**Hand-over after the visit: surface cleaner for a circuit-board line**

The customer bonds and coats flat circuit boards and display glass. Adhesive fails wherever organic film is left. They want an inline atmospheric plasma cleaner, with a belt that carries the work through. We expect to sell 60 a year.

**Work.** Up to 450 mm wide and 0.4 to 6 mm thick, with at most 5 kg on the belt. Thinner flexible circuits ride on carriers. Line speed is up to 5 m/min. The distance from plasma outlet to work must be settable from 1 to 4 mm. Work must stay below 70 °C.

**Place.** There is a 2,000 mm gap in the line, and the neighbouring conveyors can each reach 150 mm into it. Transport height is 900 to 965 mm. The machine must roll in on its own wheels through a 1,100 mm door, and the floor allows 320 kg.

**Services.**
- 220 V, 50 Hz, one phase, from a 16 A outlet.
- Argon and oxygen at 5 bar in 6 mm tube.
- Building extraction through a hose for a 108 mm pipe.
- No cooling water in the hall.
- Ready and board-available signals pass to both neighbours by plain contacts.

**Use.** Two shifts, with operators who aren't fitters. They must be able to take the outlet away for cleaning without opening a gas or water line. Fingers must be kept from the plasma to ISO 13857, and opening guards must be monitored to ISO 14119.

**Money.** Factory cost must stay under €27,000. At this volume there is no budget for large tooling.

**Our means.** We are a normal builder of process machines, with machining, sheet metal, welding, wiring and assembly. Outside firms supply castings, forgings, mouldings, formed plastics, rubber, technical ceramics, extrusions, springs, gears, plating, painting and circuit boards.

The designer's answer:

**What the line asks for**

5 m/min is 83 mm/s. Work of 6 mm with the outlet 4 mm above it puts the outlet 10 mm over the belt. The thinnest work at the closest setting puts it at 1.4 mm. The top run of belt weighs about 2.2 kg, so with 5 kg of work, sliding friction is only (2.2 + 5) × 9.81 × 0.3 = 21 N. Heat, flatness and access are the harder problems.

**Design decisions**

1. **One fixed curtain of plasma.** A vacuum chamber would break the flow into batches. A travelling jet that treats a 25 mm strip would have to cross 450 mm in 25/83 = 0.3 s, or 1.5 m/s, over and over beside the operator. I use a stationary head with a 500 mm slit. At 50 L/min of argon through 500 × 0.5 mm, the gas leaves at 3.3 m/s, reckoned cold.

2. **No water on the live electrode.** A water-cooled live electrode would put the coolant at radio-frequency voltage. Mine is a dry 12 × 30 × 510 mm aluminium bar, bonded through five alumina tiles to an earthed, water-cooled wall. Its estimated 250 W crosses 5 × 100 × 28 mm of 6 mm alumina with a drop of about 4 K, or 8 K with the bonds. A 1.5 mm alumina strip covers it and leaves a 1 mm discharge gap. Soft silicone fills the pocket, so no gas lies between bar and strip. The walls are aluminium, which conducts heat about ten times better than stainless steel.

3. **Cooling carried on board.** All 600 W into 2 L/min of water and glycol warms it about 4.5 K. An 800 W chiller covers that. The water takes one path through both walls, so one flow switch sees all of it.

4. **An outlet that drops off.** The slit is in a separate 8 mm plate held by twelve screws reached from above. The plate lands on the belt and is drawn out; the gas and water connections stay on the head above. The hood comes off first. Its four screws go down through lugs outside it, into the decks; from under the decks, two of them would lie behind the switchgear's doors, which operators mustn't open.

5. **One screw for height.** Two linked screws would hold the head more level, but need a second nut and a chain. One central M12 × 1 screw moves the head 10 mm, from 1 to 11 mm over the belt. Its lead angle is about 1.6°, so it holds itself, and a clamp secures it. Two 16 mm rods stand 600 mm apart. With 0.03 mm play in 70 mm bushes, each slit end can tilt 0.03/70 × 250 = 0.11 mm.

6. **A belt on a flat bed.** Thin boards would dip between rollers. A 550 mm polyurethane belt slides on 2 mm stainless sheet, which is screwed to a cross member directly under the head.

7. **A drive under the belt.** A motor beyond the roller would use up the gap in the line. A 40 W gear motor hangs below and drives the roller through a 1:1 toothed belt. At 37 rpm the belt runs at π × 52 × 37/60 = 101 mm/s. The rated 7 N m gives 7/0.026 = 269 N. With 460 N in each run, the tensions become 595 and 325 N, a ratio of 1.8; at a friction of 0.3 the roller grips up to 2.6. At 250 N in each run the ratio would be 3.3, and the belt would slip.

8. **A tray between belt and electrics.** A folded steel roof closes the cabinet under the return run. It catches a leak at the head and drains it into a tray beneath the chiller. The water hoses come down at the front. The switchgear has its own compartment at the rear.

9. **A bolted slotted frame.** A welded steel frame needs a fixture, straightening, paint and many tapped holes. Slotted 40 mm aluminium profile needs only sawing, and drilling and tapping in jigs, and takes a fastener anywhere along its slots. That serves the cost limit at 60 a year.

10. **Wheels to arrive, feet to work.** If three castors carry 320 kg, each takes 107 kg; they are rated at 120 kg. M16 feet with 180 mm studs then raise the belt from 839 mm to the line's height.

11. **Guards that follow the work.** The shutters are set 0.5 mm below the outlet, and their slots stop them at 10.5 mm over the belt. With slots 15 mm longer they could be left 25.5 mm open, and a hand could reach the plasma. The shutters' outer faces stand 103.5 mm from the head. Coded switches watch four doors and the hood lid.

**Making sixty a year**

- **Frame and conveyor rails:** sawn profile, drilled and tapped in jigs, then anodised. Square cuts set the frame's accuracy.
- **Doors, panels, decks, roof and hood:** laser-cut and folded steel, powder coated. Two sheet thicknesses, 1.5 and 2 mm, cover nearly all of it.
- **Head walls, distributor, caps and outlet plate:** milled 6061, hard anodised. Long bores are gun-drilled, so they run straight from an end. Faces that return radio-frequency current stay bare.
- **Drive roller's journals and tail axle:** turned C45 steel with ground bearing seats.
- **Dielectric and tiles:** fired alumina, ground, so they are plain flat shapes.
- **Drip tray:** vacuum-formed HDPE on one simple tool, with draft and round corners.
- **Window, lid and shutters:** flat laser-cut acrylic.

**Bought in**

Generator, matcher, chiller, gear motor, belts, bearings, idlers, flow controllers, valves, fans, controls, switchgear, hinges, latches, feet and castors.

**Order of assembly**

1. Load the profiles with nuts; build the lower frame, feet and floor.
2. Add mullions, shelf and upper rails.
3. Fit drip tray, chiller, gas plate, generator and electrical plates, then the roof.
4. Build the conveyor on the bench with its belt and drive, and lower it in.
5. Fit the decks and height guides. Bond and pot the electrode, close the head, and slide it under the raised carriage.
6. Add sensors, hood and console.
7. Fit the front doors, the right end's panels, the motor cover, the left end's front panel, the rear doors and the last end panel.
8. Test earthing, interlocks and leaks before the first ignition.

**Check against the brief**

| Target | Verdict |
|---|---|
| Work 450 mm wide | Met: slit 500 mm, hood mouth 524 mm |
| Work 0.4 to 6 mm thick, outlet 1 to 4 mm above | Met: outlet 1 to 11 mm over the belt; sensors find a 0.3 mm step, but clear glass is to be tested |
| 5 kg on the belt | Met: 21 N of sliding friction against 269 N of pull |
| 5 m/min | Met by the belt: 6 m/min. That the plasma removes organic film at line speed isn't shown; adhesion is to be tested on the customer's boards and glass before release |
| Work below 70 °C | To be tested; gas estimated at 55 °C at the outlet |
| Belt at 900 to 965 mm | Met on a level floor; at 965 mm the stud ends only 2 mm above its plate, so a floor that falls away by more needs longer studs |
| 2,000 mm gap | Met: about 1,800 mm long, leaving about 100 mm at each end |
| 1,100 mm door, own wheels | Met: about 925 mm over stop button and main switch |
| 320 kg | 280 kg dry by estimate; to be weighed |
| 16 A outlet | Met: 11 A |
| Gas, exhaust, no plant water | Met: 6 mm inlets, 108 mm stub, own chiller |
| Signals to neighbours | Met by contacts; the four-pin sockets may need adaptor leads |
| Outlet cleaned with lines closed | Lines stay closed, but the hood comes off first, by four screws above the deck, one plug and the exhaust hose, then the outlet's twelve screws. The plug is reached through the switchgear's doors, which operators mustn't open, so this isn't met yet. Before release, the plug must move outside, above the deck, which the model doesn't have: a connector for six wires and the hood's earth, its place and its lead's way through the deck have to be worked out; use by operators is then to be tested |
| Two shifts | To be tested by an endurance run |
| ISO 13857 | Met, even with the shutters right up: a slot of 10.5 mm needs 100 mm to the plasma, and has 103.5 mm |
| ISO 14119 | Coded switches on four doors and lid; the circuit is to be validated |
| Cost under €27,000 | Not costed; served by stock profile, folded sheet, bought units and very little tooling, but parts and labour must be priced before release |
| 60 a year | Served by the same processes; not shown until the hours for each machine are worked out |

**Trade-offs I accept**

- The shutters are set by hand and have no switch. Left right up, they open only 10.5 mm, so wiping under the head means taking the hood off.
- The electrode is potted into its wall, so a failed electrode costs the wall too.
- The bed spans 490 mm between each outer cross member and the next, and can sag a millimetre or two there. Under the head it is held.
- The chiller's front drain cock stands over the drip tray's rim, outside its hollow, so draining needs a hose.

design.py (build123d, millimetres) builds the pieces and their assembly, and ends with product, the parts list, where each made piece names the folder of its shop programs. Its other words: bodies: what moves as one, the first standing still; joins: how the copies of a body hold; joints: a tree, each at 0 in the pose drawn; stops: copies that meet at the end of a range; couples: gears, screws, belts and cables; followers: pushed along until they touch; order: each copy with the way it comes from, and how far; show: about six seconds of the product at work; pushed: stays until it is moved on; carries: the load of its use; yearly: how many are made in a year; spec: the ratings, loads, sizes and flows of such a product; drives: what moves each axis; tools: tool points with their payload; harnesses: wires and cables with their ends, holds and runs, cut to length. Part 1 of 7:

FILE: design.py
"""Inline wide-width atmospheric plasma cleaner: a belt carries flat work under a 500 mm argon and oxygen RF plasma head."""

import math
from collections import defaultdict
from itertools import pairwise
from typing import NamedTuple

from build123d import *


# Slotted profile, 40 series
CELL = 40
HALF = CELL / 2
SLOT_W, SLOT_LIP, SLOT_DEEP = 8.2, 4.5, 12.2  # slot 8, for M5 to M8 slot nuts
SLOT_ROOM, SLOT_KNEE, SLOT_FLOOR = 20, 7.7, 11
CORE_D, CORE_TAP, CORE_KEY_HOLE = 6.8, 24, 7
ANCHOR_D, ANCHOR_BACK, ANCHOR_DEEP, ANCHOR_AXIS = 20, 20, 16, 8
BRACKET_LEG, BRACKET_W, BRACKET_T = 36, 28, 6
DOUBLE_NUT_PITCH, DOUBLE_NUT_L, DOUBLE_NUT_LEAF = 32, 48, (64, 5, 0.4)
SLOT_BAR_END = 10  # beyond its last hole
CLEAR = {3: 3.4, 4: 4.5, 5: 5.5, 6: 6.6, 8: 9}  # clearance holes
CLINCH_HOLE = {3: 4.2, 4: 5.4, 5: 6.4, 6: 8.7}
PITCH = {3: 0.5, 4: 0.7, 5: 0.8, 6: 1, 8: 1.25, 16: 2}
RUN_OUT, CHAMFER = 3, 0.5  # pitches of core hole under a blind thread; lead-in of a seat
G18, G18_PITCH, G18_LONG = 9.73, 0.907, 6  # Rp1/8 port, for an R1/8 stud

# Cabinet
CAB_X, CAB_Y = 680, 430  # half length, half depth
FRAME_Z, FRAME_TOP = 80, 850
SHEET, PLATE = 1.5, 2  # the two sheet thicknesses; bends have that inner radius
GAP = 3  # round doors and panels
RAIL_X, RAIL_Y = CAB_X - HALF, CAB_Y - HALF
IN_X, IN_Y = CAB_X - CELL, CAB_Y - CELL
OPEN_X, OPEN_Y = IN_X - CELL, IN_Y - CELL
LOW_Z, MID_Z, END_Z, TOP_Z = FRAME_Z + HALF, 285, 752, FRAME_TOP - HALF  # middles of the rails
SILL_Z, LINTEL_Z, END_LINTEL_Z = LOW_Z + HALF, TOP_Z - HALF, END_Z - HALF
WALL_Y = 160  # end mullions, and the wall of the electrical compartment
SHELF_PITCH = 320  # of the screws of shelf, roof and chiller brackets
BEARER_XS = (-1.5 * SHELF_PITCH, -0.5 * SHELF_PITCH)
FLOOR_Z, SHELF_Z, DECK_Z = SILL_Z + PLATE, MID_Z + HALF + PLATE, FRAME_TOP + PLATE
FLOOR_LAP = 12
DECK_SCREW_XS = ((-555, -200), (200, 555))
FLOOR_ROWS, FLOOR_FRONT_SCREWS = [[(x, WALL_Y) for x in xs] for xs in DECK_SCREW_XS], [(x, -381) for x in BEARER_XS]
SHELF_ROWS = [[(x, -105 + k * SHELF_PITCH / 2) for k in (-1, 1)] for x in (0, RAIL_X)]
NIP_STRIP, ROOF_CLIP = (30, 552, 10), (30, 70, 5)
ROOF_L, ROOF_EDGE_GAP, ROOF_RIM, ROOF_SEAL = 2 * CAB_X - 4, 1, 11, (1.5, 6)
DRAIN_AT, DRAIN_SPIGOT, DRAIN_PIPE, DRAIN_DROP = (-400, 55), (17.3, 21.3, 40), (21.4, 25, 600), 10  # bore, outside and length of each
DECK_FLANGE_L, DECK_FLANGE_H = 1180, 20
FOOT_PLATE_T, FOOT_PLATE_OUT, FOOT_PLATE_LEG = 10, 72, 160
FOOT_BOLT, FOOT_BOLT_PITCH = 100, 72  # a pair in each rail; the height stage's guide feet have the same pitch
FOOT_D, FOOT_H = 80, 28
FOOT_THREAD, FOOT_STUD = 16, 180  # screwed out, the feet lift the belt from 839 to a board line's 900 to 965
CASTOR_BACK, CASTOR_H, CASTOR_WHEEL, CASTOR_TRAIL, CASTOR_PLATE, CASTOR_HOLES = 130, 68, 50, 20, 60, 44
CASTOR_T, CASTOR_RACE, CASTOR_RACE_H, KINGPIN, KINGPIN_HEAD = 2.5, 44, 6, 12, (18, 2)

# Doors, panels and fans
DOOR_W, DOOR_H, DOOR_DEEP = OPEN_X - HALF - 2 * GAP, LINTEL_Z - SILL_Z - 2 * GAP, 20
DOOR_X, DOOR_Z = (OPEN_X + HALF) / 2, (SILL_Z + LINTEL_Z) / 2
HINGE, HINGE_T, HINGE_HOLE_X, HINGE_HOLE_Y, HINGE_RISE = 54, 6, 18, DOUBLE_NUT_PITCH / 2, 235
HINGE_X = OPEN_X + HALF - HINGE_HOLE_X
LATCH_X, LATCH_W, LATCH_H, LATCH_T = 81, 34, 140, 5
LATCH_BOX, LATCH_PIVOT, LATCH_SCREW_YS = (24, 124, 18), 50, (-40, 20)
CAM_BACK, CAM_T, CAM_REACH = CELL + 0.2, 3, 73
DOOR_SWITCH_X, DOOR_SWITCH_DROP = 95, 48
MAGNET_D, MAGNET_H, MAGNET_GAP = 20, 10, 3  # the coded magnet of a guard switch
DOOR_STOP_RISE, DOOR_STOP_NOTCH = 285, 22  # two panel blocks on the mullion stop each door, and spare its switch
DOOR_EARTH, POST_EARTH_Z, FRAME_EARTH_Z, PANEL_EARTH = (545, 680), 680, 410, (205, 420)
WINDOW_W, WINDOW_H, WINDOW_LAP, PANE_T = 340, 572, 20, 4
WINDOW_STUDS = [(s * (WINDOW_W + WINDOW_LAP) / 2, y) for s in (-1, 1) for y in (-270, -150, 0, 150, 270)]
PANEL_DEEP, PANEL_SCREW_IN, PANEL_SCREW_UP = 12, 19, 30
FRONT_BAY, REAR_BAY = (-OPEN_Y, WALL_Y - HALF), (WALL_Y + HALF, OPEN_Y)
UPPER_BAY, LOWER_BAY, TALL_BAY = (MID_Z + HALF, END_LINTEL_Z), (SILL_Z, MID_Z - HALF), (SILL_Z, END_LINTEL_Z)
FAN, FAN_T, FAN_HOLES, FAN_BORE, FAN_HUB = 120, 25, 105, 116, 42  # 120 fan, holes on a 105 square
GRILLE, GRILLE_T, GRILLE_BASE = 124, 10, 4
FAN_GUARD_T, FAN_GUARD_RINGS, FAN_INSERT = 3, (49, 41, 33, 25, 17), 9
VENT_SLOT, VENT_PITCH, AIR_INLET_Z = (64, 8), (82, 14), 205
DOOR_FANS = [(180, 198), (434, 198)]  # x, z
END_FANS = [(-112, 383), (265, 283), (265, 577)]  # y, z
GLAND_AT, LINE_SOCKET_AT, GAS_INLETS = (262, 162), (224, 160), [(304, 168), (304, 142)]  # y, z
LINE_SOCKET_HOLE = 16.2
PANEL_BONDS = {  # each panel's earth strap: the cabinet's end, y of its stud and of the frame's slot, and their height
    "Upper end panel": (1, -280, HALF - IN_Y, 470), "Lower end panel": (1, -280, HALF - IN_Y, 230),
    "Vent panel": (-1, 70, WALL_Y, 660), "Blank panel": (-1, 250, WALL_Y, 480),
}
ESD_Z, ESD_D = 490, 22  # wrist strap socket on the right rear post
MOTOR_LEAD_AT, MOTOR_LEAD_D = (235, 705), 6.9
MOTOR_GLAND_HOLE, MOTOR_GLAND_IN, MOTOR_GLAND_OUT = 16.2, 6.5, 22  # M16 x 1.5

# Conveyor
LENGTH = 1800
BELT_Y, BELT_W, BELT_T = -30, 550, 2
BETWEEN = 560  # inside the rails
SIDE_Y = BETWEEN / 2 + HALF  # middle of a rail, from the belt's middle
ROLLER_X, ROLLER_Z, ROLLER_D = 865, DECK_Z - CELL, 50
ROLLER_L, ROLLER_BORE, ROLLER_SEAT, HUB_L, CROWN, CROWN_L = 556, 43, 44, 20, 0.3, 120
BED_Z = ROLLER_Z + ROLLER_D / 2
BELT_Z = BED_Z + BELT_T
RETURN_Z = ROLLER_Z - ROLLER_D / 2 - BELT_T  # the return run's underside at the rollers
# Two idlers lift the return run. At 460 N it sags 3.1 between them, 14 over the roof, and passes 4 over the nip strips
IDLER_X, IDLER_D, IDLER_L, IDLER_LIFT, IDLER_AXLE, IDLER_COLLAR, IDLER_LUG = 480, 16, 500, 6, 5, 3, (30, 13)
IDLER_Z, IDLER_LUG_Y = RETURN_Z + IDLER_LIFT - IDLER_D / 2, IDLER_L / 2 + IDLER_COLLAR + 0.5
ROOF_Z = END_Z + HALF
ROOF_ROWS = [[(x, BELT_Y + k * SHELF_PITCH / 2) for k in (-1, 1)] for x in (-RAIL_X, RAIL_X)]
CAP_T, BLOCK_L, BLOCK_SEAT, CAP_SCREW = 4, 58, 28, (12, 33)
SIDE_X = LENGTH / 2 - CAP_T - BLOCK_L
CROSS_XS, CROSS_Z = (-800, -270, 0, 270, 800), BED_Z - PLATE - HALF
BED_X, BED_SCREW_YS = CROSS_XS[-1] + HALF + PLATE, (-210, 0, 210)
BEARING_BORE, BEARING_D, BEARING_W = 15, 32, 9  # 6002-2RS, clearance C3
HUB_SEAT, AXLE_SEAT = BEARING_D - 0.01, BEARING_BORE - 0.01  # M7 and g6: only the ring that turns under the load is tight
BEARING_RELIEF = 26  # the shoulder touches the outer ring only
BEARING_FLOAT, TAIL_FLOAT, AXLE_PLAY = 0.6, 0.25, 0.5
CIRCLIP_ROOT, CIRCLIP_GROOVE = 14.3, 1.1  # DIN 471, 15 x 1
TAKE_UP, TAKE_UP_IN, TAKE_UP_SINK, TAKE_UP_DEEP = 12, 12, 7, 22  # 12 each way is 1.3% of the belt's length in all
DRIVE_SHAFT, KEY, KEY_L, KEY_DEEP = 12, 4, 16, 2.5  # DIN 6885
KEY_OUT = KEY_L / 2 + 2  # from the pulley's hub face
TOOTH_PITCH, PULLEY_TEETH, DRIVE_TEETH, DRIVE_BELT_W = 5, 20, 56, 15  # HTD 5M
PULLEY_OD, PULLEY_FLANGE, PULLEY_HUB, PULLEY_L = 30.69, 36, 8, 28
DRIVE_CENTRES = (DRIVE_TEETH - PULLEY_TEETH) * TOOTH_PITCH / 2
MOTOR_X, MOTOR_FRAME, MOTOR_OFFSET, MOTOR_HOLES = 848, 90, 18, 73.5  # 90 frame gear motor
DRIVE_LEAN = math.asin((ROLLER_X - MOTOR_X) / DRIVE_CENTRES)
OUTPUT_Z = ROLLER_Z - DRIVE_CENTRES * math.cos(DRIVE_LEAN)
MOTOR_Z = OUTPUT_Z - MOTOR_OFFSET
MOTOR_Y, MOTOR_PLATE_T = BELT_Y + SIDE_Y + HALF, 10
MOTOR_SHIFT, SHAFT_HOLE, BOLT_ROOM = 4, 20, 16
PULLEY_Y = MOTOR_Y + MOTOR_PLATE_T + 1
MOTOR_BOLT_XS = (760, 810)
MOTOR_PLATE_BOLTS = [(x - MOTOR_X, ROLLER_Z + z - MOTOR_Z) for x in MOTOR_BOLT_XS for z in (-HALF, HALF)]
COVER_W, COVER_H, COVER_L, COVER_VENT, COVER_SCREW = 104, 107, 255, 74, 44
COVER_DUCT, COVER_OUTLET, COVER_OUTLET_YS = (77, 80, 26), (64, 6), range(-85, -14, 14)
GLAND_PLATE_W, GLAND_PLATE_T, GLAND_PLATE_SCREW = 32, 5, 9
NIP_GAP, NIP_GUARD_W = 3.5, 62
GUARD_W, GUARD_L, GUARD_DEEP, GUARD_SCREW = 50, 142, 35, 15
SENSOR_X, SENSOR_RISE, SENSOR_HOLES, SENSOR_FOOT_XS = 122, 48, 25.4, (11, 11 + DOUBLE_NUT_PITCH)
SENSOR_SHIFT, SENSOR_TIES = 170, (30, 115, 200)  # a sensor slides so far rearward from the belt's middle; its lead's ties, from the rear rail
WORK = (200, 400, 1.6)  # a circuit board under the hood

# Hood
HOOD_X, HOOD_Y, HOOD_H, HOOD_R = 150, 425, 313, 40
HOOD_TOP = DECK_Z + HOOD_H
HOOD_FLANGE, HOOD_SCREW, HOOD_EARTH = 65, (HOOD_X + 15, 374), (-115, 1080)
HOOD_LUG = (30, 26, 20)  # width, foot and height; its screw is reached from above, outside the hood
HOSE_GLAND_Y, HOOD_NOTCH = -372, (220, 45)  # the water hoses pass the front deck, and the front flange is cut back round them
MOUTH_W, MOUTH_H = 524, 90
SHUTTER_W, SHUTTER_H, SHUTTER_SLOT, SHUTTER_SCREW_Y, SHUTTER_SLOT_ZS = 590, 136, 10, 282, (12, 110)
# A shutter runs the whole length of its slots, from 0.5 to 10.5 over the belt: even right up, it keeps fingers 100 from the head (ISO 13857).
# At work it is set 0.5 under the head, and then stops tall work
SHUTTER_GAP, SHUTTER_DOWN, SHUTTER_GRIP = 2.5, 2, (55, 5)
SHUTTER_UP = SHUTTER_SLOT - SHUTTER_DOWN
SHUTTER_SCREW_ZS = [z + SHUTTER_DOWN for z in SHUTTER_SLOT_ZS]
HEX_KEY, KEY_HOLE = 5, 7  # one long key frees the height clamp and turns the knob, with the hood shut
ACRYLIC = 5
NUT_BAR = (14, 114, 5)
LID_W, LID_L, LID_Y, LID_LAP = 200, 620, -55, 22
LID_SCREWS = [(x, LID_Y + k * 145) for x in (-90, 90) for k in range(-2, 3)]
STUB_AT, STUB_D, STUB_H = (72, 325), 108, 64
PLUG_AT, PLUG_D = (102, 1113), 20  # x, z
TOWER_AT, TOWER_D, TOWER_FOOT, TOWER_FOOT_T, TOWER_HOLES = (-55, 340), 50, 86, 10, 48
TOWER_KNUCKLE, TOWER_SOCKET, TOWER_BODY, TOWER_LAMPS, TOWER_LENS, TOWER_PITCH, TOWER_H = 48, 86, 146, 198, 44, 56, 371
KNUCKLE_D, KNUCKLE_W, KNUCKLE_R, TOWER_FOLD = 46, 34, 6, 90
KNUCKLE_ROOM, KNUCKLE_PIN, KNUCKLE_HEAD, KNUCKLE_PLAY, TOWER_LEAD = (32, 12), 6, (11, 3), 0.3, 6
SERVICE_Y, SERVICE_XS, SERVICE_D = 335, (-102, 34, 102), 30
TIE_BAR_Y, TIE_BAR_Z, TIE_PITCH, TIE_BRIDGES, TIE_BAR_SCREW_X = 330, 750, 17, 15, 68
AIR_SWITCH = (34, 17.5, 7.5)

# Console
CONSOLE_X, CONSOLE_W, CONSOLE_Z, CONSOLE_H, CONSOLE_LIP = 422, 310, 962, 201, 18
CONSOLE_Y, CONSOLE_DEEP, CONSOLE_LEAN, CONSOLE_RETURN = -440, 100, 16, 20
CONSOLE_SCREWS = [(x, z) for x in (-130, 130) for z in (12, CONSOLE_H - 12)]
POST_Y, POST_D = -378, 32
BASE_W, BASE_D, BASE_T = 120, 76, 5
SOLE, SOLE_Y, POST_HOLE = (240, 86), 48, POST_D + 0.2
POST_L = CONSOLE_Z + SHEET - DECK_Z
BASE_SCREW_X, BASE_BOLT_Y = 48, -366
BASE_SCREWS, BASE_BOLTS = ([(CONSOLE_X + i * BASE_SCREW_X, y) for i in (-1, 1)] for y in (-RAIL_Y, BASE_BOLT_Y))  # into the rail, and into the deck
HMI_AT, HMI, HMI_CUT, HMI_VIEW = (36, 98), (204, 150), (192, 138), (154, 87)  # 7 inch panel
HMI_FRONT, HMI_BACK, HMI_BAY = 6, 28, (120, 50, 18)
HMI_SOCKETS = {plug: (x, HMI_BAY[1] - HMI_CUT[1] / 2, HMI_BAY[2] / 2 - HMI_BACK) for plug, x in (("RJ45", -36), ("pluggable 3.81 2", 10))}
STOP_AT, KEY_AT, BUTTON_HOLE, STOP_DISC = (-115, 73), (-108, 133), 22.3, 72

# Plasma head, all; heights from the outlet
HEAD_GAP, HEAD_DOWN, HEAD_UP = 5, 4, 6
HEAD_Z = BELT_Z + HEAD_GAP
HEAD_W, HEAD_H, BODY_L, END_CAP_T, END_CAP_Z = 90, 74, 540, 15, 14
TREAT_W, SLIT, NOZZLE_W, NOZZLE_T, NOZZLE_BEVEL = 500, 0.5, 68, 8, 3
SLIT_SAW, SLIT_SAW_Z = 63, 23  # the slit's ends keep the arc of the saw, whose axis runs at this height
SLIT_RUN = TREAT_W - math.sqrt(SLIT_SAW**2 - 4 * SLIT_SAW_Z**2)
WALL_TOP, WALL_EDGE, DISTRIBUTOR_W = 54, 1, 44
ELECTRODE_T, ELECTRODE_H, ELECTRODE_L, ELECTRODE_Z, ELECTRODE_TAP = 12, 30, 510, 30, 14
INSULATORS, INSULATOR_T, INSULATOR_GAP = 5, 6, 2
INSULATOR_PITCH = ELECTRODE_L / INSULATORS
INSULATOR_YS = [INSULATOR_PITCH * (k - INSULATORS // 2) for k in range(INSULATORS)]
POTTING_T, POTTING_RIM, DISCHARGE_GAP = 0.5, 4, 1
EXPANSION_TAPE_T, EXPANSION_TAPE_W = 1, 15
DIELECTRIC_T, DIELECTRIC_H, DIELECTRIC_L, DIELECTRIC_PLAY = 1.5, 43.5, 526, 0.5
POCKET_L, POCKET_H, POCKET_R = ELECTRODE_L + 2 * POTTING_RIM, ELECTRODE_H + 2 * POTTING_RIM, 6
POCKET_X, RECESS_X, RECESS_L = -ELECTRODE_T / 2 - INSULATOR_T, ELECTRODE_T / 2 + POTTING_T, DIELECTRIC_L + 2 * DIELECTRIC_PLAY
WALL_X = RECESS_X + DIELECTRIC_T + DISCHARGE_GAP
SLIT_X = WALL_X - DISCHARGE_GAP / 2
PLENUM_X, PLENUM_W, PLENUM_H = 2, 20, 2
HEAD_SCREW_X, NOZZLE_SCREW_X, NOZZLE_SCREW_SINK, HEAD_SCREW_YS = 17, 26, 3, (-250, -150, -50, 50, 150, 250)
CORD_X, NOZZLE_CORD_X, CORD_D, CORD_L, CORD_RUN, CORD_GROOVE = 12.5, 20.5, 2, 532, 531, (2.6, 1.5)
RING_BORE, RING_POCKET = 11, 15  # O-ring 11 x 2
WATER_X, WATER_Z, WATER_D, WATER_RISER, WATER_PORT_Y, WATER_TUBE = 35, 29, 7, 6.5, -225, 8
WATER_L = BODY_L / 2 - WATER_PORT_Y + WATER_D  # drilled from the rear end to just past the port
CROSS_WAY_D, CROSS_WAY_IN, WAY_PLUG, WAY_PLUG_L = 5, 6.5, 6, 5  # drilled across the rear end cap, and shut by sealed screws
COUPLING_H = 23
CUT_OUT_AT, CUT_OUT_D, CUT_OUT_H, CUT_OUT_STUD = (-36, 180, WALL_TOP), 16, 15, 6
CUT_OUT_TABS = [(15, y, 11) for y in (-4.5, 4.5)]
GAS_Z, GAS_D, GAS_PORT_Y, GAS_BLIND, JET_D, JET_PITCH = 62, 10, 130, 12, 1, 10
END_SCREWS = [(s * x, z) for s in (-1, 1) for x, z in ((20, 21), (WATER_X, 45))]
FEED_D, FEED_STUD, FEED_STUD_L, FEED_TAP, FEED_FLATS, STRAP_Z, STRAP_T = 8, 6, 12, 12, (7, 5), 90, 1
FEED_BORE, FEED_BUSH_D, FEED_BUSH_TOP, FEED_NOSE, FEED_LEAD, FEED_SEAL_Z, FEED_GROOVE = 8.1, 14, 84, 11, 0.8, 60, 2.8
SPRING_WASHER = (4.3, 9, 0.5)  # DIN 137, M4

# Height stage, all
HANGER_H, HANGER_YS, HANGER_FLATS, HANGER_STUD = 62, (-180, 240), 14, 10  # before and behind the matcher, where a key reaches their screws
END_TAP = 14  # M6 in hangers and guide rods
CARRIAGE_Z, CARRIAGE_W, CARRIAGE_L, CARRIAGE_T = HEAD_Z + WALL_TOP + HANGER_H, 120, 640, 12
CARRIAGE_TOP, CARRIAGE_EARTH = CARRIAGE_Z + CARRIAGE_T, (-46, 292)
SHIELD_YS, SHIELD_END, SHIELD_WALL, SHIELD_H = (-34, 100), 12, 5, WALL_TOP + HANGER_H - HEAD_H
SHIELD_SCREW_YS = (SHIELD_YS[0] + SHIELD_END / 2, SHIELD_YS[1] - SHIELD_END / 2)
SHIELD_BOLTS = [(-14, y) for y in SHIELD_SCREW_YS]
SHIELD_LAP, SHIELD_LAP_SCREW = 11, 5.5  # of the cover, down the distributor's side
ROD_D, ROD_L = 16, 230
GUIDE_FOOT, GUIDE_SOCKET, GUIDE_BOLT_X, GUIDE_SEAT = (100, 26, 36), 20, FOOT_BOLT_PITCH / 2, 10
ROD_Z = DECK_Z + GUIDE_FOOT[2] - GUIDE_SOCKET
BRIDGE_W, BRIDGE_L, BRIDGE_T, BRIDGE_SOCKET = 50, 640, 20, 6
BRIDGE_Z = ROD_Z + ROD_L - BRIDGE_SOCKET
BRIDGE_TOP = BRIDGE_Z + BRIDGE_T
BUSH_D, BUSH_L, BUSH_FLANGE, BUSH_SQUARE, BUSH_FLANGE_T, BUSH_PCD, BUSH_SINK = 28, 70, 48, 37, 6, 38, 4.1
BUSH_PLAY = 0.03  # over the double-length bush, the matcher's weight tilts each end of the slit by 0.11
COLLAR_H, COLLAR_SCREW, COLLAR_D = 12, 6, {12: 22, 16: 28}  # DIN 705 A
LIFT_D, LIFT_PITCH, LIFT_NUT_D, LIFT_NUT_H, LIFT_NUT_FLANGE, LIFT_NUT_PCD = 12, 1, 42, 40, 6, 32
THRUST_Z, THRUST_H, THRUST_D = BRIDGE_TOP + 3, 5, 18
LIFT_HANG, LIFT_THREAD, LIFT_NUT_THREAD, LIFT_COLLAR, LIFT_HOLE = 131, 50, 20, 20, LIFT_D + 0.2
KNOB_D, KNOB_H, KNOB_NECK, KNOB_BORE, KNOB_SHANK, KNOB_FLAT = 48, 28, 14, 10, 20, (1, 18)
KNOB_TICKS, TICK_RADII, TICK_W, TICK_DEEP = 20, (17, 21), 1, 0.4
CLAMP_Z = BRIDGE_Z + 7
SCALE_Y, SCALE_W, SCALE_SCREW_XS = -60, 16, (40, 52)
MATCHER, MATCHER_Y, MATCHER_HOLES, OUTPUT_Y, OUTPUT_HOLE = (230, 200, 108), 130, (100, 150), 70, 30
LID_SWITCH_Y, LID_SWITCH_HOLES = -200, 36

# Supplies
CHILLER_X, CHILLER_W, CHILLER_YS = -322, 450, (-370, 30)
CHILLER_ZS, CHILLER_KNEE, CHILLER_SLOPE, CHILLER_FACE = (175, 675), 572, 80, 340
CHILLER_LEAN = math.atan2(CHILLER_SLOPE, CHILLER_ZS[1] - CHILLER_KNEE)
CHILLER_VENT_PITCH, CHILLER_VENT_ROWS = 41, ((438, 26), (397, 32), (361, 20), (309, 26), (269, 32), (235, 16))
CHILLER_PORTS, CHILLER_LUG_Z = [(195, 300), (195, 260)], 235  # the water ports lie under and beside the sockets
CHILLER_CAP_X = (CHILLER_W + CHILLER_FACE) / 4  # filler and drain, beside the front
CONDENSER_AT, AIR_DUCT = (-130, 385), (264, 346)  # y and z of the condenser's outlet, and the duct round it
AIR_DUCT_L = CAB_X - SHEET + CHILLER_X - CHILLER_W / 2 - GAP
TRAY, TRAY_AT, TRAY_T, TRAY_RIM, TRAY_CORNER, TRAY_R, TRAY_DRAFT = (540, 470, 25), (-302, -145), 2.5, 15, 25, 4, 5  # holds 4 litres
CHILLER_SOCKETS = {"C13": (170, CHILLER_YS[1], 410), "pluggable 3.81 2": (170, CHILLER_YS[1], 350),
                   "pluggable 3.81 3": (90, CHILLER_YS[1], 350)}  # mains, flow switch, leak sensor
LEAK_SENSOR, LEAK_SENSOR_AT = (36, 24, 12), (-232, 50)
GENERATOR, GENERATOR_AT, GENERATOR_HOLES = (430, 350, 132), (300, -185), (456, 280)
GAS_PLATE, GAS_PLATE_AT, GAS_PLATE_HOLES = (440, 180, 16), (270, -190), (360, 204)
GAS_AXIS, GAS_PITCH = 12.7, 90
GAS_BORE, STAND_OFF = 4.6, 2  # an R1/8 taper stud comes tight this far short of its shoulder
SEAL_THREAD, SEAL_PITCH, SEAL_NOSE, SEAL_MALE_L, SEAL_BEAD = 14.29, 1.411, 4.8, 15.7, (7.85, 0.4)  # face seal 1/4, 9/16-18
SEAL_NUT, SEAL_MOUTH, SEAL_GASKET, UNION_L = (19.05, 20.6), 12.7, (5.6, 11.9, 0.7), 28
MFC_X, MFC_L, FOOT_FLOAT = -68, 124, 8  # from the gas plate's middle; slots take up what the taper threads make a line's length
UNION_X = MFC_L / 2 + SEAL_GASKET[2]
GAS_STICK = {"Pressure switch": 32, "Gas valve": 38, "Gas regulator": 48, "Gas filter": 44}  # lengths, upstream from the flow controller
GAS_PARTS = {"Check valve": 30, **GAS_STICK}
MIXER_X, STICK_X = MFC_X - UNION_X - UNION_L - GAS_PARTS["Check valve"], MFC_X + UNION_X + UNION_L
GAS_X = {name: STICK_X + sum(list(GAS_STICK.values())[:k]) + long / 2 for k, (name, long) in enumerate(GAS_STICK.items())}
MIXER_T, MIXER_FEET = 25, [(-7, y) for y in (-20, 20)]
MIXER_PORT, MIXER_BORE, MIXER_INLET = (-15.5, GAS_PITCH / 2 + 20, 0), (6, GAS_PITCH + 24), 5
MFC_SOCKET, VALVE_LEAD, PRESSURE_LEAD = (-38, 0, 100), (9, 0, 58), (0, 0, 66)
MFC_FEET, REGULATOR_FEET = [(-34.5, -9), (34.5, 9)], [(-12, -12), (12, 12)]  # MFC foot: two M4 on a diagonal

# Electrical plates, all; places from a plate's middle
EPLATE_X, EPLATE_W, EPLATE_Z, EPLATE_H = 345, 480, (MID_Z + END_Z) / 2, END_Z - MID_Z + 30
WALL_BACK = WALL_Y + HALF
EPLATE_Y = WALL_BACK + PLATE
EPLATE_ROWS = [[(x, z - EPLATE_Z) for x in BED_SCREW_YS[::2]] for z in (MID_Z, END_Z)]  # on the same slot bars as the slider bed
DUCT_W, DUCT_H, DUCT_L, DUCT_YS = 40, 60, 420, (-190, 0, 190)
DUCT_ZS = [EPLATE_Z + y for y in DUCT_YS]
DUCTS = [(-22, y, 0) for y in DUCT_YS] + [(210, 0, 90)]  # x, y, turn
DUCT_SCREW, DUCT_PITCH, DUCT_SLOT, DUCT_SILL = 170, 20, 11, 6
DIN_W, DIN_H, DIN_HOOK, DIN_L, DIN_SHORT = 35, 7.5, 5, 380, 160  # top-hat rail 35 x 7.5
DIN_AT, TERMINALS_AT, ISOLATOR_EDGE = (-22, 95), (-150, -95), -195
FILTER_AT, FILTER_HOLES = (3, -95), 96
INVERTER_AT, INVERTER_HOLES = (103, -95), 118
END_STOP, ENTRY_D, ENTRY_DEEP = 5, 4, 3
TIE_MOUNT, TIE_MOUNT_H, TIE_SLOT = 28, 5, (8, 5)
HOSE_BAR_Z, HOSE_BAR_L, HOSE_BAR_LEG, HOSE_BAR_REACH, HOSE_BAR_SCREW = 560, 360, 36, 22, (170, -12)
STUD_FLANGE, STUD_L = 1, 10  # weld studs
WASHER_T, LUG_T, LUG_AXIS, LUG_REACH = 0.6, 0.8, 2.5, 16  # earth points, M5
EARTH_PLATE = (26, 64, 4)


class Device(NamedTuple):
    """A unit's case, its stepped front, the heights of its tiers of terminals, and their names above and below; | parts the tiers."""

    wide: float
    high: float
    deep: float
    nose: float
    shoulder: float
    tiers: tuple
    above: str
    below: str


def numbered(form, numbers):
    return " ".join(form.format(n) for n in numbers)


BREAKER = Device(35.6, 85, 68, 45, 44, (20,), "1 3", "2 4")
DEVICES = {
    "Isolator": BREAKER, "Main breaker": BREAKER, "Branch breaker": BREAKER,
    "Contactor": Device(45, 85, 97, 51, 68, (20, 38), "1 3 5 7 | A1 21", "2 4 6 8 | A2 22"),
    "Power supply": Device(70, 90, 54.5, 45, 40, (26,), ". . . . +1 -1 +2 -2", ". . . . . L N ."),
    "Safety relay": Device(22.5, 99, 109, 50, 75, (24, 38), "A1 13 23 S34 | A2 24 Y32", "S11 S12 S21 S22 | 14 ."),
    "PLC": Device(110, 100, 70, 50, 47.5, (36,), "L+ M PE 1M " + numbered("I{}", range(14)), ". . . . . . 3L 3M " + numbered("Q{}", range(10))),
    "Analogue module": Device(45, 100, 70, 50, 47.5, (36,), "L+ M I0 I1 IM I2 I3", ". . . . Q0 Q1 QM"),
    "Mains terminals": Device(18.6, 48, 42, 32, 32, (20,), "L N PE", "L' N' PE'"),
    "Earth terminals": Device(24.8, 48, 42, 32, 32, (20,), "1 2 3 4", "5 6 7 8"),
    "Fused terminals": Device(62.4, 48, 42, 32, 32, (20,), "F 0 " + numbered("+{0} -{0}", range(6, 11)), ". . " + numbered("+{0} -{0}", range(1, 6))),
    "Mains filter": Device(56, 82, 45, 66, 36, (26,), "L N PE", "L' N' ."),
    "Inverter": Device(68, 106, 110, 106, 110, (28, 90), ". . L N PE . .", "RUN COM AI GND . STO RUNS | . . U V W E . ."),
}
DEVICES["Fan terminals"] = DEVICES["Fused terminals"]
PLC_PORT = (-27.5, -DEVICES["PLC"].nose / 2, 20)  # RJ45

# Main switch: a handle on the right rear door turns the isolator's shaft
SWITCH_X, SWITCH_Z = EPLATE_X - ISOLATOR_EDGE - BREAKER.wide / 2, EPLATE_Z + DIN_AT[1]
SWITCH_PLATE, SWITCH_PLATE_T, SWITCH_BARREL, SWITCH_STEM = 66, 8, 12, 14
SWITCH_HUB_D, SWITCH_HUB_END, SWITCH_SHAFT, SWITCH_BLADE = 17, 28, 6, (14, 3, 8)
SWITCH_CLAWS = (32.4, 36)  # behind the blade
SWITCH_DOOR_SWING = 162.6  # until the knob meets the post

# Interface board
BOARD, BOARD_R, BOARD_AT, BOARD_RISE = (274, 90, 1.6), 3, (-22, -95), 15
BOARD_HOLES = [(x, y) for x in (-131, -42, 42, 131) for y in (-25, 25)]
PLUG_PITCH, PLUG_GAP, PLUG_OUT, PLUG_RISE = 3.81, 3.2, 10, 4
BOARD_EDGES = {  # the headers along the upper and the lower edge, with the net of each pin
    1: {"J1": "+24V 0V STOP1 DOOR1 STOP2 DOOR2 +24V KEY",  # console
        "J2": "DOOR1 LID1 DOOR2 LID2",  # door switches
        "J3": "LID1 SHUT1 LID2 SHUT2 +24V 0V ENTRY +24V 0V EXIT WATER_OK COOL",  # lid switch, part sensors and the head's cut-out
        "J4": "RED AMBER GREEN 0V COOL PERMIT",  # light tower and the exhaust's air flow switch
        "J5": "24V_IN 0V SAFE STOP1 SHUT1 STOP2 SHUT2",  # supply and safety relay
        "J6": "AR_ON O2_ON RF_ON READY RED AMBER GREEN OFFER",  # PLC outputs
        "J7": "KEY ENTRY EXIT AR_OK O2_OK PERMIT RF_IS_ON NEXT_READY OFFERED",  # PLC inputs
        "J8": "AR_SET O2_SET AR_FLOW O2_FLOW AGND RF_SET RF_FWD RF_REF AGND"},  # analogue modules
    -1: {"J9": "LOCK1 LOCK2 START1 START2 +24V RF_IS_ON RF_SET RF_FWD RF_REF AGND",  # generator
         "J10": "+24V 0V AR_SET AR_FLOW AGND",  # flow controllers
         "J11": "+24V 0V O2_SET O2_FLOW AGND",
         "J12": "SAFE AR_VALVE SAFE O2_VALVE SAFE AR_OK AR_OK O2_OK",  # gas valves and pressure switches
         "J13": "AR_OK WATER_OK",  # the chiller's flow switch
         "J14": "+24V NEXT_READY OFFER1 OFFER2",  # down the line, as SMEMA: machine ready on 1 and 2, board available on 3 and 4
         "J15": "READY1 READY2 +24V OFFERED"},  # up the line
}


def header_row(plugs, gap):
    """The middle of each header, when they stand this far apart about the board's middle."""
    widths = [PLUG_PITCH * len(nets.split()) + gap for nets in plugs.values()]
    return {ref: round(sum(widths[:k]) + (widths[k] - sum(widths)) / 2, 2) for k, ref in enumerate(plugs)}


HEADERS = {ref: (x, edge, BOARD_EDGES[edge][ref].split()) for edge, gap in ((1, PLUG_GAP), (-1, 16)) for ref, x in header_row(BOARD_EDGES[edge], gap).items()}

X, Y, Z = Vector(1, 0, 0), Vector(0, 1, 0), Vector(0, 0, 1)
UP = (Align.CENTER, Align.CENTER, Align.MIN)
CUT = Mode.SUBTRACT
BOTH = (-1, 1)


# ---------------------------------------------------------------- features


def at(point, out=Z, across=None):
    """A place whose z points along out. On an upright face its y points up."""
    out = Vector(out).normalized()
    if across is None:
        across = X if abs(out.Z) > 0.999 else Z.cross(out)
    return Plane(Vector(point), Vector(across), out).location


def corners(wide, high, z=0, middle=(0, 0)):
    return [(middle[0] + i * wide / 2, middle[1] + k * high / 2, z) for i in BOTH for k in BOTH]


def bolt_circle(d, z=0, middle=(0, 0)):
    return corners(d / math.sqrt(2), d / math.sqrt(2), z, middle)


def block(xs, ys, zs, mode=Mode.ADD):
    with Locations((min(xs), min(ys), min(zs))):
        Box(*(abs(b - a) for a, b in (xs, ys, zs)), align=(Align.MIN,) * 3, mode=mode)


def span(size, middle=0):
    return middle - size / 2, middle + size / 2


def bosses(points, way, d, long, mode=Mode.ADD):
    with Locations(*[at(p, way) for p in points]):
        Cylinder(d / 2, long, align=UP, mode=mode)


def holes(points, way, d, deep):
    bosses(points, way, d, deep, CUT)


def core_drill(size, pitch):
    return round(size - pitch + 0.01, 1)


def tapped_holes(points, way, size, deep, pitch=None):
    """Blind threads, with the core hole that runs on under them."""
    pitch = pitch or PITCH[size]
    holes(points, way, size, deep)
    holes(points, way, core_drill(size, pitch), deep + RUN_OUT * pitch)


def seats(points, way, d, deep):
    """Fitting bores with a lead-in."""
    holes(points, way, d, deep)
    with Locations(*[at(p, way) for p in points]):
        Cone(d / 2 + CHAMFER, d / 2, CHAMFER, align=UP, mode=CUT)


def counterbores(points, way, size, sink, deep):
    holes(points, way, CLEAR[size], deep)
    holes(points, way, CAP_HEAD[size][0] + 1, sink)


def countersinks(points, way, size, deep):
    with Locations(*[at(p, -Vector(way)) for p in points]):
        CounterSinkHole(CLEAR[size] / 2, 1.12 * size, deep, 90)


def outline(points):
    """A sketch through (x, y) or (x, y, corner radius)."""
    if sum(a[0] * b[1] - a[1] * b[0] for a, b in zip(points, points[1:] + points[:1])) < 0:
        points = points[::-1]
    with BuildSketch() as sketch:
        Polygon(*[p[:2] for p in points], align=None)
        for x, y, radius in [p for p in points if len(p) == 3]:
            fillet(sketch.vertices().sort_by_distance((x, y, 0))[0], radius)
    return sketch.sketch


def prism(sketch, axis, ends, mode=Mode.ADD):
    """Extrudes a sketch between two coordinates: along "x" it lies in y, z; along "y" in x, z; along "z" in x, y."""
    plane, way = {"x": (Plane.YZ, X), "y": (Plane.XZ, Y), "z": (Plane.XY, Z)}[axis]
    extrude(Pos(way * min(ends)) * (plane * sketch), amount=abs(ends[1] - ends[0]), dir=way, mode=mode)


def rounded(wide, high, radius, middle=(0, 0)):
    with BuildSketch() as sketch:
        with Locations(middle):
            RectangleRounded(wide, high, radius)
    return sketch.sketch


def slots(points, apart, wide, turn=0):
    with BuildSketch() as sketch:
        with Locations(*points):
            SlotCenterToCenter(apart, wide, rotation=turn)
    return sketch.sketch


def hexagon(flats, middle=(0, 0)):
    with BuildSketch() as sketch:
        with Locations(middle):
            RegularPolygon(flats / 2, 6, major_radius=False)
    return sketch.sketch


def turned(profile, mode=Mode.ADD):
    """Revolves (radius, z) about z."""
    revolve(Plane.XZ * outline(profile), Axis.Z, mode=mode)


def relief(size, pitch):
    """Root diameter and width of the groove that a thread runs into."""
    return size - 1.5 * pitch, max(2 * pitch, 1.6)


def threaded_end(size, shoulder, tip):
    """The profile of a stud, from its relief to the axis."""
    (root, wide), way = relief(size, PITCH[size]), math.copysign(1, tip - shoulder)
    return [(root / 2, shoulder), (root / 2, shoulder + way * wide), (size / 2, shoulder + way * wide),
            (size / 2, tip - way * (size - root) / 2), (root / 2, tip), (0, tip)]


def folded(line, t):
    """The section of a bent sheet that lies to the left of the line. A third number is a bend's inner radius, if it isn't t."""
    spots = [Vector(p[:2]) for p in line]
    ways = [(b - a).normalized() for a, b in zip(spots, spots[1:])]
    near, far = [], []
    for p, spot, a, b in zip(line, spots, ways[:1] + ways, ways + ways[-1:]):
        other = spot + Z.cross(a + b) * (t / (1 + a.dot(b)))
        r, turn = p[2] if len(p) == 3 else t, a.cross(b).Z
        radii = ((), ()) if abs(turn) < 1e-9 else ((r + t,), (r,)) if turn > 0 else ((r,), (r + t,))
        near.append((spot.X, spot.Y, *radii[0]))
        far.append((other.X, other.Y, *radii[1]))
    return outline(near + far[::-1])


def pan(wide, high, deep, t=SHEET):
    """A sheet with its face on z = 0 and four flanges folded back, the corners relieved."""
    for size, other, axis in ((wide, high, "y"), (high, wide, "x")):
        prism(folded([(size / 2, -deep), (size / 2, 0), (-size / 2, 0), (-size / 2, -deep)], t), axis, span(other - 4 * t - 1))


# ---------------------------------------------------------------- standard parts

CAP_HEAD = {3: (5.5, 2.5), 4: (7, 3), 5: (8.5, 4), 6: (10, 5), 8: (13, 6)}  # head, key
BUTTON_HEAD = {3: (5.7, 2), 4: (7.6, 2.5), 5: (9.5, 3), 6: (10.5, 4), 8: (14, 5)}
NUT = {3: (5.5, 2.4), 4: (7, 3.2), 5: (8, 4.7), 16: (24, 14.8)}  # flats, height


def shank(d, long):
    return [(d / 2, 0.12 * d - long), (0.38 * d, -long), (0, -long)]


def make_cap_screw(d, long):
    head, key = CAP_HEAD[d]
    with BuildPart() as screw:
        turned([(0, d), (head / 2 - 0.1 * d, d), (head / 2, 0.9 * d), (head / 2, 0), (d / 2, 0), *shank(d, long)])
        prism(hexagon(key), "z", (0.45 * d, d), CUT)
    return screw.part


def make_button_screw(d, long):
    head, key = BUTTON_HEAD[d]
    with BuildPart() as screw:
        turned([(0, 0.55 * d), (head / 2, 0.55 * d, 0.45 * d), (head / 2, 0), (d / 2, 0), *shank(d, long)])
        prism(hexagon(key), "z", (0.22 * d, d), CUT)
    return screw.part


def make_sunk_screw(d, long):
    with BuildPart() as screw:
        turned([(0, 0), (1.12 * d, 0), (d / 2, -0.62 * d), *shank(d, long)])
        prism(hexagon(BUTTON_HEAD[d][1]), "z", (-0.44 * d, 0), CUT)
    return screw.part


def make_set_screw(d, long):
    with BuildPart() as screw:
        turned([(0, 0), (d / 2, 0), *shank(d, long)])
        prism(hexagon(d / 2), "z", (-0.4 * d, 0), CUT)
    return screw.part


def make_nut(d):
    flats, high = NUT[d]
    with BuildPart() as nut:
        prism(hexagon(flats), "z", (0, high))
        Hole(d / 2)
    return nut.part


def make_clinch_nut(d):
    neck, body, high = CLINCH_HOLE[d] / 2, {3: 6.3, 4: 7.9, 5: 8.7, 6: 11}[d] / 2, {3: 1.5, 6: 4}.get(d, 2)
    with BuildPart() as nut:
        turned([(d / 2, -0.9), (neck, -0.9), (neck, 0), (body, 0), (body, high), (d / 2, high)])
    return nut.part


NUT_SIDE = [(3.9, 1.2), (3.9, 0), (6.75, 0), (6.75, -4), (4.35, -6.4)]
NUT_SECTION, NUT_TOP, NUT_BACK = outline(NUT_SIDE + [(-y, z) for y, z in NUT_SIDE[::-1]]), NUT_SIDE[0][1], NUT_SIDE[-1][1]


def make_slot_nut(d):
    with BuildPart() as nut:
        prism(NUT_SECTION, "x", (-8, 11))
        bosses([(8.5, 0, NUT_BACK)], -Z, 3, 1.3)  # sprung ball
        Hole(d / 2)
    return nut.part


def make_double_slot_nut():
    """The tips of its leaf spring bear on the slot's floor, so that it stays put in an upright slot."""
    (long, wide, thick), floor = DOUBLE_NUT_LEAF, SLOT_LIP - SLOT_DEEP
    leaf = [(-long / 2, floor), (-wide, NUT_BACK - thick), (wide, NUT_BACK - thick), (long / 2, floor)]
    with BuildPart() as nut:
        prism(NUT_SECTION, "x", span(DOUBLE_NUT_L))
        holes([(x, 0, NUT_TOP) for x in span(DOUBLE_NUT_PITCH)], -Z, 5, NUT_TOP - NUT_BACK)
        prism(outline(leaf + [(x, z + thick) for x, z in leaf[::-1]]), "y", span(wide))
    return nut.part


def make_standoff(d, long):
    with BuildPart() as standoff:
        prism(hexagon(CAP_HEAD[d][0]), "z", (0, long))
        bosses([(0, 0, 0)], -Z, d, 2 * d)
        holes([(0, 0, long)], -Z, d, 2 * d + 1)
    return standoff.part


def make_window_stud():
    with BuildPart() as stud:
        Cylinder(2, 10, align=UP)
    return stud.part


def make_weld_stud(d, flange):
    with BuildPart() as stud:
        turned([(0, 0), (flange / 2, 0), (flange / 2, STUD_FLANGE), (d / 2, STUD_FLANGE), *[(r, -z) for r, z in shank(d, STUD_L)]])
    return stud.part


def make_anchor():
    """Drops into a rail's pocket; its screw runs along the slot into a nut in the post."""
    with BuildPart() as anchor:
        bosses([(0, 0, 0)], -Z, ANCHOR_D - 0.3, ANCHOR_DEEP)
        chamfer(anchor.edges().group_by(Axis.Z)[0], 1.5)
        counterbores([(ANCHOR_D / 2, 0, -ANCHOR_AXIS)], -X, 8, ANCHOR_D / 2, ANCHOR_D)
    return anchor.part


def make_corner_bracket():
    with BuildPart() as bracket:
        prism(outline([(0, 0), (BRACKET_LEG, 0), (BRACKET_LEG, BRACKET_T), (BRACKET_T, BRACKET_LEG), (0, BRACKET_LEG)]), "y", span(BRACKET_W))
        block((BRACKET_T, BRACKET_LEG), span(BRACKET_W - 6), (BRACKET_T, BRACKET_LEG), CUT)
        holes([(HALF, 0, 0)], Z, CLEAR[8], BRACKET_T)
        holes([(0, 0, HALF)], X, CLEAR[8], BRACKET_T)
    return bracket.part


def make_slot_strip(long):
    edge = SLOT_W / 2
    side = [(edge, 0), (edge, -SLOT_LIP), (edge + 0.4, -SLOT_LIP), (edge - 0.9, -SLOT_LIP - 1.5), (edge - 0.9, -1)]
    with BuildPart() as strip:
        prism(outline(side + [(-x, y) for x, y in side[::-1]]), "z", (0, long))
    return strip.part


def make_tie_mount():
    with BuildPart() as mount:
        prism(rounded(TIE_MOUNT, TIE_MOUNT, 2), "z", (0, 1.5))
        Box(12, 8, TIE_MOUNT_H, align=UP)
        block(span(5.5), span(8), (1.5, TIE_MOUNT_H - 1.5), CUT)
    return mount.part


def grommet(hole, bore, t, lip):
    rim = hole / 2 + lip
    with BuildPart() as ring:
        turned([(bore / 2, 2.2, 0.5), (rim, 2.2, 1), (rim, 0), (hole / 2, 0), (hole / 2, -t), (rim, -t), (rim, -t - 2.2, 1), (bore / 2, -t - 2.2, 0.5)])
    return ring.part


def make_service_grommet():
    return grommet(SERVICE_D, 24, PLATE, 3.5)


# ---------------------------------------------------------------- frame

ROOM_SIDE = [(SLOT_ROOM / 2, HALF - SLOT_LIP), (SLOT_ROOM / 2, HALF - SLOT_KNEE), (SLOT_FLOOR / 2, HALF - SLOT_DEEP)]
SLOT_SIDE = [(SLOT_W / 2, HALF), (SLOT_W / 2, HALF - SLOT_LIP), *ROOM_SIDE]
SLOT = SLOT_SIDE + [(-x, y) for x, y in SLOT_SIDE[::-1]]
CORNER_VOID = [(12, 12), (18, 12), (18, 18), (12, 18)]
WEB_SIDE = [(SLOT_FLOOR / 2, -SLOT_DEEP), (SLOT_ROOM / 2, -SLOT_KNEE), (HALF - 3, -SLOT_KNEE)]  # the void between two cells

def section(outer, cells, void=None):
    """A slotted section. Each cell is its middle, the turns of its slots from +y, and those of its corner voids from +x +y."""
    slot, corner = outline(SLOT), outline(CORNER_VOID)
    with BuildSketch() as sketch:
        add(outline(outer))
        if void:
            add(outline(void), mode=CUT)
        for middle, slot_turns, corner_turns in cells:
            with Locations(middle):
                Circle(CORE_D / 2, mode=CUT)
            for shape, turns in ((slot, slot_turns), (corner, corner_turns)):
                with Locations(*[Location(middle, turn) for turn in turns]):
                    add(shape, mode=CUT)
    return sketch.sketch


SQUARE_SECTION = section([(x * HALF, y * HALF, 2) for x, y in ((1, 1), (-1, 1), (-1, -1), (1, -1))], [((0, 0), (0, 90, 180, 270), (0, 90, 180, 270))])
SIDE_SECTION = section([(x * HALF, y * CELL, 2) for x, y in ((1, 1), (-1, 1), (-1, -1), (1, -1))],
                       [((0, HALF), (0, 90, 270), (0, 90)), ((0, -HALF), (90, 180, 270), (180, 270))],
                       WEB_SIDE + [(x, -y) for x, y in WEB_SIDE[::-1]] + [(-x, -y) for x, y in WEB_SIDE] + [(-x, y) for x, y in WEB_SIDE[::-1]])
POST_WEB = [(y, HALF - x) for x, y in WEB_SIDE[::-1]] + [(y, HALF + x) for x, y in WEB_SIDE]
POST_SECTION = section([(0, 0), (0, -CELL, 2), (CELL, -CELL, 2), (CELL, CELL, CELL), (-CELL, CELL, 2), (-CELL, 0, 2)],
                       [((-HALF, HALF), (0, 90, 180), (90, 180)), ((HALF, -HALF), (90, 180, 270), (180, 270))],
                       POST_WEB + [(CELL - 3, CELL - 3, CELL - 3)] + [(y, x) for x, y in POST_WEB[::-1]] + [(3, 3)])


def profile(long, anchors=(), bolts=(), tapped=(), keys=()):
    """A length of 40 x 40 along z: anchor pockets and counterbores in the +y face, ends tapped M8, and holes along x for the key of a core screw."""
    with BuildPart() as bar:
        extrude(SQUARE_SECTION, amount=long)
        for z in anchors:
            holes([(0, HALF, z)], -Y, ANCHOR_D, ANCHOR_DEEP)
        for z in bolts:
            counterbores([(0, HALF, z)], -Y, 8, SLOT_DEEP, CELL)
        for z in tapped:
            holes([(0, 0, z)], -Z if z else Z, 8, CORE_TAP)
        for z in keys:
            holes([(HALF, 0, z)], -X, CORE_KEY_HOLE, CELL)  # under the slot's strip
    return bar.part


CORE_KEY_ZS = {"Long rail": [OPEN_X + x for x in BEARER_XS], "End rail": [OPEN_Y + WALL_Y], "Mullion": [MID_Z - SILL_Z]}


def make_corner_post():
    high = FRAME_TOP - FRAME_Z
    with BuildPart() as post:
        extrude(POST_SECTION, amount=high)
        for z, way in ((0, Z), (high, -Z)):
            holes([(-HALF, HALF, z), (HALF, -HALF, z)], way, 8, CORE_TAP)
    return post.part


def make_long_rail():
    return profile(2 * OPEN_X, anchors=(ANCHOR_BACK, 2 * OPEN_X - ANCHOR_BACK), bolts=[OPEN_X], keys=CORE_KEY_ZS["Long rail"])


def make_end_rail():
    return profile(2 * OPEN_Y, anchors=(ANCHOR_BACK, 2 * OPEN_Y - ANCHOR_BACK), bolts=[OPEN_Y + WALL_Y], keys=CORE_KEY_ZS["End rail"])


def make_door_mullion():
    return profile(LINTEL_Z - SILL_Z, tapped=(0, LINTEL_Z - SILL_Z), keys=CORE_KEY_ZS["Mullion"])


def make_end_mullion():
    return profile(END_LINTEL_Z - SILL_Z, bolts=[MID_Z - SILL_Z], tapped=(0, END_LINTEL_Z - SILL_Z), keys=CORE_KEY_ZS["Mullion"])


def make_middle_rail():
    long = FRONT_BAY[1] - FRONT_BAY[0]
    return profile(long, anchors=[ANCHOR_BACK], tapped=[long])


def make_inner_rail():
    return profile(2 * IN_X, tapped=(0, 2 * IN_X))


BEARER_L = IN_Y + WALL_Y - HALF


def make_bearer():
    return profile(BEARER_L, tapped=(0, BEARER_L))


def slot_bar(*rows):
    """T-nut section, tapped for all the screws that share a slot: under a sheet, single nuts can't be lined up. Each row is a thread and its places."""
    first, final = rows[0][1][0], rows[0][1][-1]
    with BuildPart() as strip:
        prism(NUT_SECTION, "x", span(final - first + 2 * SLOT_BAR_END))
        for d, xs in rows:
            with Locations(*[(x - (first + final) / 2, 0) for x in xs]):
                Hole(d / 2)
    return strip.part


def make_deck_slot_bar():
    return slot_bar((5, DECK_SCREW_XS[1]))


def make_console_slot_bar():
    return slot_bar((5, DECK_SCREW_XS[1]), (6, span(2 * BASE_SCREW_X, CONSOLE_X)))


def make_shelf_slot_bar():
    return slot_bar((5, span(SHELF_PITCH)))


def make_plate_slot_bar():
    return slot_bar((5, BED_SCREW_YS))


def make_bed_slot_bar():
    return slot_bar((3, BED_SCREW_YS))


def make_foot_slot_bar():
    return slot_bar((8, span(FOOT_BOLT_PITCH)))


def make_motor_slot_bar():
    return slot_bar((6, MOTOR_BOLT_XS))


FOOT_BOLTS = [(HALF, CELL + HALF), (CELL + HALF, HALF), *[(u, CELL + HALF) for u in span(FOOT_BOLT_PITCH, -FOOT_BOLT)],
              *[(CELL + HALF, v) for v in span(FOOT_BOLT_PITCH, -FOOT_BOLT)]]  # two in the post, two in each rail


def make_foot_plate():
    """About the foot. Turned over, it serves the other hand."""
    out, leg = FOOT_PLATE_OUT, FOOT_PLATE_LEG
    with BuildPart() as plate:
        prism(outline([(-leg, out, 5), (out, out, 32), (out, -leg - 5, 5), (-35, -leg - 5, 5), (-35, -20, 20), (-leg, CELL, 5)]), "z", span(FOOT_PLATE_T))
        Hole(FOOT_THREAD / 2)
        with Locations(*FOOT_BOLTS):
            Hole(CLEAR[8] / 2)
        with Locations(*corners(CASTOR_HOLES, CASTOR_HOLES, middle=(0, -CASTOR_BACK))):
            Hole(3)
    return plate.part


def make_levelling_foot():
    r, top = FOOT_THREAD / 2, FOOT_H + FOOT_STUD
    with BuildPart() as foot:
        turned([(0, 0), (FOOT_D / 2, 0), (FOOT_D / 2, 10, 4), (14, FOOT_H - 7), (r, FOOT_H - 7), (r, top), (0, top)])
        prism(hexagon(19), "z", (FOOT_H - 7, FOOT_H))
    return foot.part


CASTOR_AXLE = (CASTOR_TRAIL, CASTOR_WHEEL / 2 - CASTOR_H)


def make_castor_plate():
    """With the upper race, and the kingpin that the fork swivels on."""
    with BuildPart() as plate:
        prism(rounded(CASTOR_PLATE, CASTOR_PLATE, 6), "z", (-CASTOR_T, 0))
        holes(corners(CASTOR_HOLES, CASTOR_HOLES), -Z, CLEAR[6], CASTOR_T)
        bosses([(0, 0, -CASTOR_T)], -Z, CASTOR_RACE, CASTOR_RACE_H)
        bosses([(0, 0, -CASTOR_T)], -Z, KINGPIN, 2 * CASTOR_RACE_H)
        bosses([(0, 0, -CASTOR_T - 2 * CASTOR_RACE_H)], -Z, *KINGPIN_HEAD)
    return plate.part


def make_castor_fork():
    (x, z), crown = CASTOR_AXLE, [(0, 0, -CASTOR_T - CASTOR_RACE_H)]
    with BuildPart() as fork:
        bosses(crown, -Z, CASTOR_RACE, CASTOR_RACE_H)
        holes(crown, -Z, KINGPIN + 0.1, CASTOR_RACE_H)
        for s in BOTH:
            prism(outline([(-16, -14), (x - 8, z - 8, 5), (x + 9, z - 8, 5), (17, -14)]), "y", (s * 11, s * 13.5))
        bosses([(x, -15, z)], Y, 8, 30)
    return fork.part


def make_castor_wheel():
    with BuildPart() as wheel:
        turned([(4.05, -10), (CASTOR_WHEEL / 2, -10, 4), (CASTOR_WHEEL / 2, 10, 4), (4.05, 10)])
    return wheel.part
